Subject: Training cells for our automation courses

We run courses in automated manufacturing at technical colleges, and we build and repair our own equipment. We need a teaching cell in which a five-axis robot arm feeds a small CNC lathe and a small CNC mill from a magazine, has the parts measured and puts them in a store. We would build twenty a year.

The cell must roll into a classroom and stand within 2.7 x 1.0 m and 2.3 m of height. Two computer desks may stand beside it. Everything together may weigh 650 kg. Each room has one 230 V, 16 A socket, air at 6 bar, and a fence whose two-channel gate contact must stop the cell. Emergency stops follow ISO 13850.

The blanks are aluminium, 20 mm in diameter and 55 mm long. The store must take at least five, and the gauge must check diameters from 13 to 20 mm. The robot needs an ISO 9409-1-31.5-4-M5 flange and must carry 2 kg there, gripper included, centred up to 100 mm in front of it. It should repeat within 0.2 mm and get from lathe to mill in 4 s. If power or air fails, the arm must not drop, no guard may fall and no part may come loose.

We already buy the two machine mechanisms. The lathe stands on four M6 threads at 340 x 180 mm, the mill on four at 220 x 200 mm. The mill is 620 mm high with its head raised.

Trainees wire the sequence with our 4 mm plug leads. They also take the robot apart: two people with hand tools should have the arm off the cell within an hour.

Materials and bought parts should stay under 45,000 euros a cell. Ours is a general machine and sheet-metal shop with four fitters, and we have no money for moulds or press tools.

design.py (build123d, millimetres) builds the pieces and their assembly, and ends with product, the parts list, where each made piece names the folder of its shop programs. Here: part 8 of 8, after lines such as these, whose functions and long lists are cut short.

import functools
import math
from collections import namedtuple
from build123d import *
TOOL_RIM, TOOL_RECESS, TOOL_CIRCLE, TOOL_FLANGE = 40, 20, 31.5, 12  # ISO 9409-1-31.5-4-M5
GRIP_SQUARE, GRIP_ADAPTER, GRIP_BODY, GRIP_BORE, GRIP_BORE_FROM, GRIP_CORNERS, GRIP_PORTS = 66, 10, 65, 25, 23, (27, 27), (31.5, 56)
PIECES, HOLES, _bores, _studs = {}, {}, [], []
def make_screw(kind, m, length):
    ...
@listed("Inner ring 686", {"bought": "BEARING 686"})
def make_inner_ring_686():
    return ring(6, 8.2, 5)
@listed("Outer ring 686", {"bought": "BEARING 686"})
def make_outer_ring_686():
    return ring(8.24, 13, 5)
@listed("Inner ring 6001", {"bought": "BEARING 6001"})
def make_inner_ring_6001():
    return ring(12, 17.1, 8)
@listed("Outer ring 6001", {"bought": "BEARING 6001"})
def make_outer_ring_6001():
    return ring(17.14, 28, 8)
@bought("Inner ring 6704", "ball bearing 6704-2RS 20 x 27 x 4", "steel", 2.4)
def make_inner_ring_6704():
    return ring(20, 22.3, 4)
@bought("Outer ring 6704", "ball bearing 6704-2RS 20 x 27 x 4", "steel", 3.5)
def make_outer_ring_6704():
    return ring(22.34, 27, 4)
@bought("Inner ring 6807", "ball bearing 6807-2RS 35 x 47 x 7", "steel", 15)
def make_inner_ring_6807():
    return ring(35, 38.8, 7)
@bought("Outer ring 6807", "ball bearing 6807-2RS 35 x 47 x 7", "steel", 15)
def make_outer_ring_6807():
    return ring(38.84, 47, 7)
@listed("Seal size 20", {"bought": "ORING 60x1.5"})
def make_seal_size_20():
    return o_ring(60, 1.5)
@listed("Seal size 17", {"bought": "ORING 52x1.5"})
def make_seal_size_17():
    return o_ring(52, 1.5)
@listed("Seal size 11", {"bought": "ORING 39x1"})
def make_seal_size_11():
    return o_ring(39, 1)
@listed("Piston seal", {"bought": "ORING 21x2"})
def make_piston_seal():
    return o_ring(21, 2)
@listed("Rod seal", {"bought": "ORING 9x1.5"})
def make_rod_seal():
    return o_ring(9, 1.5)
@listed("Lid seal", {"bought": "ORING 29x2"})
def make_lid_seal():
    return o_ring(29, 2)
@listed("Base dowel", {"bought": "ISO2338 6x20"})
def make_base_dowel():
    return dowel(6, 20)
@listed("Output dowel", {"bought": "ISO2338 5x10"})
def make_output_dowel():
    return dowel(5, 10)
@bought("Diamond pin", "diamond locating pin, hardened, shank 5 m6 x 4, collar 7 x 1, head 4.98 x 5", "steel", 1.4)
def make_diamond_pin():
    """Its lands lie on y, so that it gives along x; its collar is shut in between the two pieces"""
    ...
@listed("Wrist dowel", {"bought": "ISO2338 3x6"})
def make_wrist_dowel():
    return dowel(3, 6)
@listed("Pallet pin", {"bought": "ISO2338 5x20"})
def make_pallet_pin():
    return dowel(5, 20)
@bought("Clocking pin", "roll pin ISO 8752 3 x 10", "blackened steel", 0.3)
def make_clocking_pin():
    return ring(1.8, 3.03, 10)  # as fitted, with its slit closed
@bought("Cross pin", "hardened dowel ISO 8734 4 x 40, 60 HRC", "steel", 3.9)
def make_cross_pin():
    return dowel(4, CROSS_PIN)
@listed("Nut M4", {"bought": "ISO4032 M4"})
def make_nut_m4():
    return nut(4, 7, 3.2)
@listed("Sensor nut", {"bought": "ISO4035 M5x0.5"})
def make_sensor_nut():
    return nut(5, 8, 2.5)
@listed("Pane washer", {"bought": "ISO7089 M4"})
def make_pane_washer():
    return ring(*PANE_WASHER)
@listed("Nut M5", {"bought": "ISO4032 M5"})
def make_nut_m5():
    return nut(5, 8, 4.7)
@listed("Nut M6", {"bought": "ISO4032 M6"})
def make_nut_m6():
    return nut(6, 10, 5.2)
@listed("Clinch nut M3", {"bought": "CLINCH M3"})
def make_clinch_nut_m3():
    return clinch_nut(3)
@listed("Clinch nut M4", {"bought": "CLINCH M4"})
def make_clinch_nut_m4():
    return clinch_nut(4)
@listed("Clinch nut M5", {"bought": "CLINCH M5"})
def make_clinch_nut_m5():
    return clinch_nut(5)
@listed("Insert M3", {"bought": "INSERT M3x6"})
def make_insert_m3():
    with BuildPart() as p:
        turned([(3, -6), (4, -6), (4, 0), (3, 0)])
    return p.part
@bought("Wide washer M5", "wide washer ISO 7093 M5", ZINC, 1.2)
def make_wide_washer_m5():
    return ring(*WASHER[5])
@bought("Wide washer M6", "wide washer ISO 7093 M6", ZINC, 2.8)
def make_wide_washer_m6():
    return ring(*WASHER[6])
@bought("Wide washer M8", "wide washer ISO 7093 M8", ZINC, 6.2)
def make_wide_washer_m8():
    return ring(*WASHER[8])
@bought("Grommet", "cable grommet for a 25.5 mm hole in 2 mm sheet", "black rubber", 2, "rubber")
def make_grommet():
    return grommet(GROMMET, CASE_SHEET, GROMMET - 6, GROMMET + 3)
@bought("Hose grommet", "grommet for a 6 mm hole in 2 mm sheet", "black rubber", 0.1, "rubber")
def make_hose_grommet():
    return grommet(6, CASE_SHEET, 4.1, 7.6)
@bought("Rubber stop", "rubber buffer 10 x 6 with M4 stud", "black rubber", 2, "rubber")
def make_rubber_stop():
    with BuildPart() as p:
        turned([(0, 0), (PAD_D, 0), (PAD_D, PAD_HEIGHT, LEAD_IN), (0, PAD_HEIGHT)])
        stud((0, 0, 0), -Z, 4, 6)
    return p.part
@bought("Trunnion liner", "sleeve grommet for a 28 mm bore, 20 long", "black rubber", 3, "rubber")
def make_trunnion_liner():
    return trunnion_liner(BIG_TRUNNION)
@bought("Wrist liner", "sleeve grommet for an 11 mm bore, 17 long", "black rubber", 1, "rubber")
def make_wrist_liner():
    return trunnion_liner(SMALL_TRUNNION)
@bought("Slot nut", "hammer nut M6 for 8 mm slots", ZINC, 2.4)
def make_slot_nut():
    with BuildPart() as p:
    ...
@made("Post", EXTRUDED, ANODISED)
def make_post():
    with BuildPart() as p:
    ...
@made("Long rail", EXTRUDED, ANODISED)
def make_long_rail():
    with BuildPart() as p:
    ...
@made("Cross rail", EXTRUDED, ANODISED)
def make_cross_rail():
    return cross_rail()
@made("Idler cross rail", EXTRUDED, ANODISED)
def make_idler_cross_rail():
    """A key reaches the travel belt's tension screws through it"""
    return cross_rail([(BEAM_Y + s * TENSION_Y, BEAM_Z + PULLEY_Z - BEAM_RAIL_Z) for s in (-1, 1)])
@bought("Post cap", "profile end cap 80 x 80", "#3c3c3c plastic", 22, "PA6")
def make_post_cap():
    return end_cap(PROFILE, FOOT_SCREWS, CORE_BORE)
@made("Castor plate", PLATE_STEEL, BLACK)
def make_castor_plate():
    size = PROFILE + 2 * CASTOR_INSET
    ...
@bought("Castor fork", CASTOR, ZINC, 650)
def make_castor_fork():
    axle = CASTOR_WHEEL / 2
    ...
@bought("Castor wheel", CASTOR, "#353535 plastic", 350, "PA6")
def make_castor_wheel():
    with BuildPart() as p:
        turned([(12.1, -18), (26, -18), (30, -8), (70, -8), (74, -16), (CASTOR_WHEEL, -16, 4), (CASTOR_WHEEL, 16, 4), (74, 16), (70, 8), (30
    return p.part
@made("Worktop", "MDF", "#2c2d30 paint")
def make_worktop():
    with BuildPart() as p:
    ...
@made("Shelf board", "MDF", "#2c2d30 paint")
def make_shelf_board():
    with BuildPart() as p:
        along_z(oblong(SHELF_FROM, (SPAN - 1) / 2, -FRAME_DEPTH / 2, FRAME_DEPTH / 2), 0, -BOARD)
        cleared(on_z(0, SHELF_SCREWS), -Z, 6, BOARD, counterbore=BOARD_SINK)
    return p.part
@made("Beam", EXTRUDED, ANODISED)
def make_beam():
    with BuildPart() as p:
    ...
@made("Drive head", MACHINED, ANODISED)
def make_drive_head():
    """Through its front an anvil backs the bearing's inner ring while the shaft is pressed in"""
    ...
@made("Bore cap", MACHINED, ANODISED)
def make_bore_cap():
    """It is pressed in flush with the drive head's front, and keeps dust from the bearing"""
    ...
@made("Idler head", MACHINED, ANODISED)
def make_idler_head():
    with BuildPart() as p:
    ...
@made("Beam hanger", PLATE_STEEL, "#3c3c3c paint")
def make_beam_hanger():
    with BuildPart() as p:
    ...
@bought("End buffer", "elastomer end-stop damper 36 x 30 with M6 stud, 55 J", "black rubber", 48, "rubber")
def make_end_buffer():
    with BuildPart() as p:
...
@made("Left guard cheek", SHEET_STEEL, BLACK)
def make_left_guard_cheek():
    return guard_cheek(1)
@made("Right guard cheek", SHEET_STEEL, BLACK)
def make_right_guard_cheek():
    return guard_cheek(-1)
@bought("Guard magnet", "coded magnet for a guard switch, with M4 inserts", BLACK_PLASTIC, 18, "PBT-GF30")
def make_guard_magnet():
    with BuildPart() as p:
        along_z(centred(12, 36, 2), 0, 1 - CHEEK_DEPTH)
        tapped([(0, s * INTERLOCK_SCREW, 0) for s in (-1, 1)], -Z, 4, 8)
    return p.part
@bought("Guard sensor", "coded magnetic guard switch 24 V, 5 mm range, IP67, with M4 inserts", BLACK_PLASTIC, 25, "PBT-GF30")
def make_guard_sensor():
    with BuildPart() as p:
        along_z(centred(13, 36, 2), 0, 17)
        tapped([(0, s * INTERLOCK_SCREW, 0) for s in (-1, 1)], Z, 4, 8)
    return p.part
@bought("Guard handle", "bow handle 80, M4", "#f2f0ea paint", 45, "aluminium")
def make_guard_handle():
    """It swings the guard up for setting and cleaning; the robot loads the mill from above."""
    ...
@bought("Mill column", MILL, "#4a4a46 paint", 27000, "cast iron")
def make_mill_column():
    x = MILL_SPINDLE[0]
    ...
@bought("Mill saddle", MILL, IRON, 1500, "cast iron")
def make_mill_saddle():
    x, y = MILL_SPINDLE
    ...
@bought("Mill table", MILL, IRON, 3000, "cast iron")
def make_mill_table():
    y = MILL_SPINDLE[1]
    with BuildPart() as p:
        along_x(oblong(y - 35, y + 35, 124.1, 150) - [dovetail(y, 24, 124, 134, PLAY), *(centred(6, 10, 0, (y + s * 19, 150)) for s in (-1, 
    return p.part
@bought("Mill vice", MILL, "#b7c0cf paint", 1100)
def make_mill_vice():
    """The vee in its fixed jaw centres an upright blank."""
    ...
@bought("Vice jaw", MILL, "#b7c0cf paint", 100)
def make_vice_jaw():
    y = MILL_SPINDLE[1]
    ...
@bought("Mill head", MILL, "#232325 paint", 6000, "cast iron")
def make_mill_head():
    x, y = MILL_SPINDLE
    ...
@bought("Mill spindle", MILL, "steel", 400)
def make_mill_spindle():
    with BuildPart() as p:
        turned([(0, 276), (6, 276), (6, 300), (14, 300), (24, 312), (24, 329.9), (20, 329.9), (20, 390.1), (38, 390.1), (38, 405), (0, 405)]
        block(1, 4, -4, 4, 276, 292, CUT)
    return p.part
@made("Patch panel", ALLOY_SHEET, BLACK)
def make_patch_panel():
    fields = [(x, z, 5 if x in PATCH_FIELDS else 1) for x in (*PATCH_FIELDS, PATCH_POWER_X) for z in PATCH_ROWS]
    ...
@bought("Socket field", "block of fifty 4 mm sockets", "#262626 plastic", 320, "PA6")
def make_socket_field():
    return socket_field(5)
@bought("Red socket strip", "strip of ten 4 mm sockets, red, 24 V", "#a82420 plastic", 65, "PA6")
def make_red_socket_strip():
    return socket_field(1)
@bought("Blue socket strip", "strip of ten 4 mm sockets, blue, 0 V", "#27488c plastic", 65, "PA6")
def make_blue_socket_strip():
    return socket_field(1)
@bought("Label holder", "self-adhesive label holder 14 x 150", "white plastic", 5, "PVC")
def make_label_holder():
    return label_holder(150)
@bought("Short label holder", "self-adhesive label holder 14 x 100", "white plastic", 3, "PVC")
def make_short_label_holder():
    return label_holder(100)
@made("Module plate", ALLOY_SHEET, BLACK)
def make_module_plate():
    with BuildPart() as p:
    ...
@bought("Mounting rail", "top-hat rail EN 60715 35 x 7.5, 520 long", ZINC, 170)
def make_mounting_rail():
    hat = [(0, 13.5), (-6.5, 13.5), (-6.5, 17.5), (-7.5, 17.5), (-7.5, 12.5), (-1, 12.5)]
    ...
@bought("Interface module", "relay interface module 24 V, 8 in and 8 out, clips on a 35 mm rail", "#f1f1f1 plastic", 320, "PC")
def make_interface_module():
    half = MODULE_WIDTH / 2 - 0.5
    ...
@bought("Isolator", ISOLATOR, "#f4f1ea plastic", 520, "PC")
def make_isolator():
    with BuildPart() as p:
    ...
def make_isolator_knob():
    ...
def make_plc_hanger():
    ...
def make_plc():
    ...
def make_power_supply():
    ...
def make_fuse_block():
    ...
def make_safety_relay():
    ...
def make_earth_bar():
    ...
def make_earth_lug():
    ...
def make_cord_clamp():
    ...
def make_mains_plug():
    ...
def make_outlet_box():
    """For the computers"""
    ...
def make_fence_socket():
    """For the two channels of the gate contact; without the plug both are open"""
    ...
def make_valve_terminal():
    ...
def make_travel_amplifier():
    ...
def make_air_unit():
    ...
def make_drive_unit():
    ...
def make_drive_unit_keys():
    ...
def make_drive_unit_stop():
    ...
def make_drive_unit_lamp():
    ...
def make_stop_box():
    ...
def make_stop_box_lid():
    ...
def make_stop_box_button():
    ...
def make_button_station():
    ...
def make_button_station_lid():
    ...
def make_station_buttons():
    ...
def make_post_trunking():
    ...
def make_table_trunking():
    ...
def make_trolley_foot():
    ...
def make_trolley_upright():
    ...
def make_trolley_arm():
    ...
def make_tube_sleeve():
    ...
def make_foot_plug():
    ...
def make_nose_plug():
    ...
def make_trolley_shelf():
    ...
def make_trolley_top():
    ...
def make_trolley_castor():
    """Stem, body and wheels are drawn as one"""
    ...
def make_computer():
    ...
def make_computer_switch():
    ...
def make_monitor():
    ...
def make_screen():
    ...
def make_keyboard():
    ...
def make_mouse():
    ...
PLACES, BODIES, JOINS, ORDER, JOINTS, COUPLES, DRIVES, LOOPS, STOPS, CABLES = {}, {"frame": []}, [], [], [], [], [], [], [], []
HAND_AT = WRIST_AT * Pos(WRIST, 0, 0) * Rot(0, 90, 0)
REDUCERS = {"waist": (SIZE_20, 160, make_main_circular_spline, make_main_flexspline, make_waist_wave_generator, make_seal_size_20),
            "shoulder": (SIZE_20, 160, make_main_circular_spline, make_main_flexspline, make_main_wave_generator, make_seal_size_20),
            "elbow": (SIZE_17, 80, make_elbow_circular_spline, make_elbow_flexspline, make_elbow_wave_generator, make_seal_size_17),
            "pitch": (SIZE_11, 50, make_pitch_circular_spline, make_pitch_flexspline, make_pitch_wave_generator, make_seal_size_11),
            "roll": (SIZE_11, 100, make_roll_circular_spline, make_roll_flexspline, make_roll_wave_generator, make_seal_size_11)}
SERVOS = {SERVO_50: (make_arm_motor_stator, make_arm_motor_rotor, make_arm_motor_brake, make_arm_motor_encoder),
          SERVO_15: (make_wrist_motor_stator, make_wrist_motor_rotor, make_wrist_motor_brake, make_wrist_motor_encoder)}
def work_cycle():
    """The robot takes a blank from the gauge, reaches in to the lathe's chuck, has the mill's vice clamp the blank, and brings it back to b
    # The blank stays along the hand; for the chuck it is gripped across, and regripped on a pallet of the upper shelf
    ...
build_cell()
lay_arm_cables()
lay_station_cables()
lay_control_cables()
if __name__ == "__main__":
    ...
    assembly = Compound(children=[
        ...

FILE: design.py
        *[at * make_isolator_knob() for at in PLACES["Isolator knob"]],  # Isolator knob
        *[at * make_plc_hanger() for at in PLACES["PLC hanger"]],  # PLC hanger
        *[at * make_plc() for at in PLACES["PLC"]],  # PLC
        *[at * make_power_supply() for at in PLACES["Power supply"]],  # Power supply
        *[at * make_fuse_block() for at in PLACES["Fuse block"]],  # Fuse block
        *[at * make_safety_relay() for at in PLACES["Safety relay"]],  # Safety relay
        *[at * make_earth_bar() for at in PLACES["Earth bar"]],  # Earth bar
        *[at * make_earth_lug() for at in PLACES["Earth lug"]],  # Earth lug
        *[at * make_cord_clamp() for at in PLACES["Cord clamp"]],  # Cord clamp
        *[at * make_mains_plug() for at in PLACES["Mains plug"]],  # Mains plug
        *[at * make_outlet_box() for at in PLACES["Outlet box"]],  # Outlet box
        *[at * make_fence_socket() for at in PLACES["Fence socket"]],  # Fence socket
        *[at * make_valve_terminal() for at in PLACES["Valve terminal"]],  # Valve terminal
        *[at * make_travel_amplifier() for at in PLACES["Travel amplifier"]],  # Travel amplifier
        *[at * make_air_unit() for at in PLACES["Air unit"]],  # Air unit
        *[at * make_drive_unit() for at in PLACES["Drive unit"]],  # Drive unit
        *[at * make_drive_unit_keys() for at in PLACES["Drive unit keys"]],  # Drive unit keys
        *[at * make_drive_unit_stop() for at in PLACES["Drive unit stop"]],  # Drive unit stop
        *[at * make_drive_unit_lamp() for at in PLACES["Drive unit lamp"]],  # Drive unit lamp
        *[at * make_stop_box() for at in PLACES["Stop box"]],  # Stop box
        *[at * make_stop_box_lid() for at in PLACES["Stop box lid"]],  # Stop box lid
        *[at * make_stop_box_button() for at in PLACES["Stop box button"]],  # Stop box button
        *[at * make_button_station() for at in PLACES["Button station"]],  # Button station
        *[at * make_button_station_lid() for at in PLACES["Button station lid"]],  # Button station lid
        *[at * make_station_buttons() for at in PLACES["Station buttons"]],  # Station buttons
        *[at * make_post_trunking() for at in PLACES["Post trunking"]],  # Post trunking
        *[at * make_table_trunking() for at in PLACES["Table trunking"]],  # Table trunking
        *[at * make_trolley_foot() for at in PLACES["Trolley foot"]],  # Trolley foot
        *[at * make_trolley_upright() for at in PLACES["Trolley upright"]],  # Trolley upright
        *[at * make_trolley_arm() for at in PLACES["Trolley arm"]],  # Trolley arm
        *[at * make_tube_sleeve() for at in PLACES["Tube sleeve"]],  # Tube sleeve
        *[at * make_foot_plug() for at in PLACES["Foot plug"]],  # Foot plug
        *[at * make_nose_plug() for at in PLACES["Nose plug"]],  # Nose plug
        *[at * make_trolley_shelf() for at in PLACES["Trolley shelf"]],  # Trolley shelf
        *[at * make_trolley_top() for at in PLACES["Trolley top"]],  # Trolley top
        *[at * make_trolley_castor() for at in PLACES["Trolley castor"]],  # Trolley castor
        *[at * make_computer() for at in PLACES["Computer"]],  # Computer
        *[at * make_computer_switch() for at in PLACES["Computer switch"]],  # Computer switch
        *[at * make_monitor() for at in PLACES["Monitor"]],  # Monitor
        *[at * make_screen() for at in PLACES["Screen"]],  # Screen
        *[at * make_keyboard() for at in PLACES["Keyboard"]],  # Keyboard
        *[at * make_mouse() for at in PLACES["Mouse"]],  # Mouse
        *[at * make_screw("Button", 2.5, 8) for at in PLACES["Button screw M2.5x8"]],  # Button screw M2.5x8
        *[at * make_screw("Button", 3, 12) for at in PLACES["Button screw M3x12"]],  # Button screw M3x12
        *[at * make_screw("Button", 3, 16) for at in PLACES["Button screw M3x16"]],  # Button screw M3x16
        *[at * make_screw("Button", 3, 6) for at in PLACES["Button screw M3x6"]],  # Button screw M3x6
        *[at * make_screw("Button", 3, 8) for at in PLACES["Button screw M3x8"]],  # Button screw M3x8
        *[at * make_screw("Button", 4, 10) for at in PLACES["Button screw M4x10"]],  # Button screw M4x10
        *[at * make_screw("Button", 4, 12) for at in PLACES["Button screw M4x12"]],  # Button screw M4x12
        *[at * make_screw("Button", 4, 20) for at in PLACES["Button screw M4x20"]],  # Button screw M4x20
        *[at * make_screw("Button", 4, 6) for at in PLACES["Button screw M4x6"]],  # Button screw M4x6
        *[at * make_screw("Button", 4, 8) for at in PLACES["Button screw M4x8"]],  # Button screw M4x8
        *[at * make_screw("Button", 5, 30) for at in PLACES["Button screw M5x30"]],  # Button screw M5x30
        *[at * make_screw("Button", 5, 35) for at in PLACES["Button screw M5x35"]],  # Button screw M5x35
        *[at * make_screw("Button", 5, 8) for at in PLACES["Button screw M5x8"]],  # Button screw M5x8
        *[at * make_screw("Button", 6, 10) for at in PLACES["Button screw M6x10"]],  # Button screw M6x10
        *[at * make_screw("Button", 6, 12) for at in PLACES["Button screw M6x12"]],  # Button screw M6x12
        *[at * make_screw("Button", 6, 20) for at in PLACES["Button screw M6x20"]],  # Button screw M6x20
        *[at * make_screw("Button", 6, 35) for at in PLACES["Button screw M6x35"]],  # Button screw M6x35
        *[at * make_screw("Button", 6, 40) for at in PLACES["Button screw M6x40"]],  # Button screw M6x40
        *[at * make_screw("Button", 6, 45) for at in PLACES["Button screw M6x45"]],  # Button screw M6x45
        *[at * make_screw("Button", 8, 20) for at in PLACES["Button screw M8x20"]],  # Button screw M8x20
        *[at * make_screw("Cap", 2.5, 8) for at in PLACES["Cap screw M2.5x8"]],  # Cap screw M2.5x8
        *[at * make_screw("Cap", 3, 14) for at in PLACES["Cap screw M3x14"]],  # Cap screw M3x14
        *[at * make_screw("Cap", 3, 16) for at in PLACES["Cap screw M3x16"]],  # Cap screw M3x16
        *[at * make_screw("Cap", 3, 20) for at in PLACES["Cap screw M3x20"]],  # Cap screw M3x20
        *[at * make_screw("Cap", 3, 25) for at in PLACES["Cap screw M3x25"]],  # Cap screw M3x25
        *[at * make_screw("Cap", 3, 30) for at in PLACES["Cap screw M3x30"]],  # Cap screw M3x30
        *[at * make_screw("Cap", 3, 8) for at in PLACES["Cap screw M3x8"]],  # Cap screw M3x8
        *[at * make_screw("Cap", 4, 16) for at in PLACES["Cap screw M4x16"]],  # Cap screw M4x16
        *[at * make_screw("Cap", 4, 20) for at in PLACES["Cap screw M4x20"]],  # Cap screw M4x20
        *[at * make_screw("Cap", 4, 25) for at in PLACES["Cap screw M4x25"]],  # Cap screw M4x25
        *[at * make_screw("Cap", 4, 35) for at in PLACES["Cap screw M4x35"]],  # Cap screw M4x35
        *[at * make_screw("Cap", 4, 40) for at in PLACES["Cap screw M4x40"]],  # Cap screw M4x40
        *[at * make_screw("Cap", 4, 55) for at in PLACES["Cap screw M4x55"]],  # Cap screw M4x55
        *[at * make_screw("Cap", 4, 8) for at in PLACES["Cap screw M4x8"]],  # Cap screw M4x8
        *[at * make_screw("Cap", 5, 10) for at in PLACES["Cap screw M5x10"]],  # Cap screw M5x10
        *[at * make_screw("Cap", 5, 14) for at in PLACES["Cap screw M5x14"]],  # Cap screw M5x14
        *[at * make_screw("Cap", 5, 16) for at in PLACES["Cap screw M5x16"]],  # Cap screw M5x16
        *[at * make_screw("Cap", 5, 20) for at in PLACES["Cap screw M5x20"]],  # Cap screw M5x20
        *[at * make_screw("Cap", 5, 25) for at in PLACES["Cap screw M5x25"]],  # Cap screw M5x25
        *[at * make_screw("Cap", 5, 40) for at in PLACES["Cap screw M5x40"]],  # Cap screw M5x40
        *[at * make_screw("Cap", 5, 60) for at in PLACES["Cap screw M5x60"]],  # Cap screw M5x60
        *[at * make_screw("Cap", 5, 70) for at in PLACES["Cap screw M5x70"]],  # Cap screw M5x70
        *[at * make_screw("Cap", 6, 18) for at in PLACES["Cap screw M6x18"]],  # Cap screw M6x18
        *[at * make_screw("Cap", 6, 30) for at in PLACES["Cap screw M6x30"]],  # Cap screw M6x30
        *[at * make_screw("Cap", 6, 80) for at in PLACES["Cap screw M6x80"]],  # Cap screw M6x80
        *[at * make_screw("Cap", 8, 25) for at in PLACES["Cap screw M8x25"]],  # Cap screw M8x25
        *[at * make_screw("Cap", 8, 45) for at in PLACES["Cap screw M8x45"]],  # Cap screw M8x45
        *[at * make_screw("Countersunk", 3, 10) for at in PLACES["Countersunk screw M3x10"]],  # Countersunk screw M3x10
        *[at * make_screw("Countersunk", 3, 8) for at in PLACES["Countersunk screw M3x8"]],  # Countersunk screw M3x8
        *[at * make_screw("Countersunk", 4, 10) for at in PLACES["Countersunk screw M4x10"]],  # Countersunk screw M4x10
        *[at * make_screw("Countersunk", 4, 12) for at in PLACES["Countersunk screw M4x12"]],  # Countersunk screw M4x12
        *[at * make_screw("Countersunk", 4, 20) for at in PLACES["Countersunk screw M4x20"]],  # Countersunk screw M4x20
        *[at * make_screw("Countersunk", 6, 16) for at in PLACES["Countersunk screw M6x16"]],  # Countersunk screw M6x16
        *[at * make_screw("Countersunk", 6, 20) for at in PLACES["Countersunk screw M6x20"]],  # Countersunk screw M6x20
        *[at * make_screw("Countersunk", 8, 25) for at in PLACES["Countersunk screw M8x25"]],  # Countersunk screw M8x25
        *[at * make_screw("Countersunk", 8, 30) for at in PLACES["Countersunk screw M8x30"]],  # Countersunk screw M8x30
        *[at * make_screw("Set", 3, 10) for at in PLACES["Set screw M3x10"]],  # Set screw M3x10
        *[at * make_screw("Set", 3, 3) for at in PLACES["Set screw M3x3"]],  # Set screw M3x3
        *[at * make_screw("Set", 3, 4) for at in PLACES["Set screw M3x4"]],  # Set screw M3x4
        *[at * make_screw("Set", 4, 6) for at in PLACES["Set screw M4x6"]],  # Set screw M4x6
        *[at * make_screw("Set", 4, 8) for at in PLACES["Set screw M4x8"]],  # Set screw M4x8
    ])

    product = {
        "name": "Training cell with an overhead five-axis robot, a CNC lathe and a CNC mill",
        "yearly": 20,

        "pieces": PIECES,
        "bodies": BODIES,
        "joins": JOINS,
        "joints": JOINTS,
        "stops": STOPS,
        "loops": LOOPS,
        "couples": COUPLES,
        "drives": DRIVES,
        "tools": [{"on": "Tool flange-1", "at": list(HAND_AT.position), "payload_kg": 2}],
        # 230 V, 15 A of 16 A, from the plug through the isolator: 24 V supply, both machine controls, outlet box and, through the safety relay's contactors, drive unit and travel amplifier
        # Earth: the cord's core goes to the earth bar and on to frame and module plate; each mains lead has an earth core, and each machine case a stud of its own
        # 24 V 10 A from the power supply, through a 2 A fuse each: safety relay, patch panel, controller and, by way of its terminals, interface modules, valves and sensors
        # 48 V 10 A, limited to 20 A peak, and 24 V 0.5 A from the travel amplifier: travel motor, its brake and its absolute encoder, by the lead down the left rear post; both limit sensors go to the amplifier
        # 48 V 6 A peak an axis from the drive unit: waist motor (3.6 A peak), shoulder and elbow motors (2.4 A peak), pitch and roll motors (1.3 A peak), by the motor cable
        # 24 V 2 A and 5 V 1 A from the drive unit: four brakes and five encoders, by the signal cable
        # Both cables run through the energy chain to the base's connectors; the waist's leads branch off there, and the drive unit switches its brake and backs up its encoder
        # The other leads go by the conduits to the relay card, which switches three brakes and backs up four encoders from the 3.6 V battery, through 100 ohms and a diode
        # Each motor's lead has its encoder pair in a screen of its own; screens and earth core end on the tag beside the card. The roll motor's lead has its plug under the forearm's cover
        # The controller's inputs take both station switches on the beam, the magazine's sensor, the pressure switch, the gauge probe (0 to 10 V) and, by way of the safety relay's terminals, the button station
        # Its bus reaches both machine controls, the drive unit and the left computer. Each machine runs its spindle only while its guard and clamp switches report shut
        # The robot enters the lathe only while the ram's second reed switch reports open and the air has pressure
        # The stop buttons on posts, machines, pendant and drive unit lie in series, on two channels, on the safety relay. It stops the machines and valves at once and has the drives brake hard
        # After 0.3 s it drops the contactors, and all five spring brakes close, as they do when the mains fail
        # Air goes from the air unit to the valve terminal: 6 bar works the gripper and opens chuck and vice, which springs keep shut; 5 bar moves the guard, which its check valves hold; 1 bar pushes the probe
        # The cell is open on all sides and runs only behind a fence or light curtain, whose two channels reach the safety relay through the fence socket
        "cables": CABLES,
        # The trolleys stand beside the cell on their own castors
        "beside": [copy for copy in BODIES["frame"] if copy.startswith("Trolley castor")],
        "order": ORDER,
        "show": work_cycle(),
        "spec": {"grams": 520000, "volts": 230, "mates": [["Tool flange-1", f"PCD {TOOL_CIRCLE}"]], "loads": [{"in": "Gripper body-1", "bar": 6}],
                 "flows": [{"of": "air", "bar": 6, "in": list(spot(HAND_AT, (-GRIP_SQUARE / 2 - 5, 0, z))), "out": list(spot(HAND_AT, (-GRIP_BORE / 2 - 2, 0, z))), "bore": 2} for z in GRIP_PORTS]},
    }
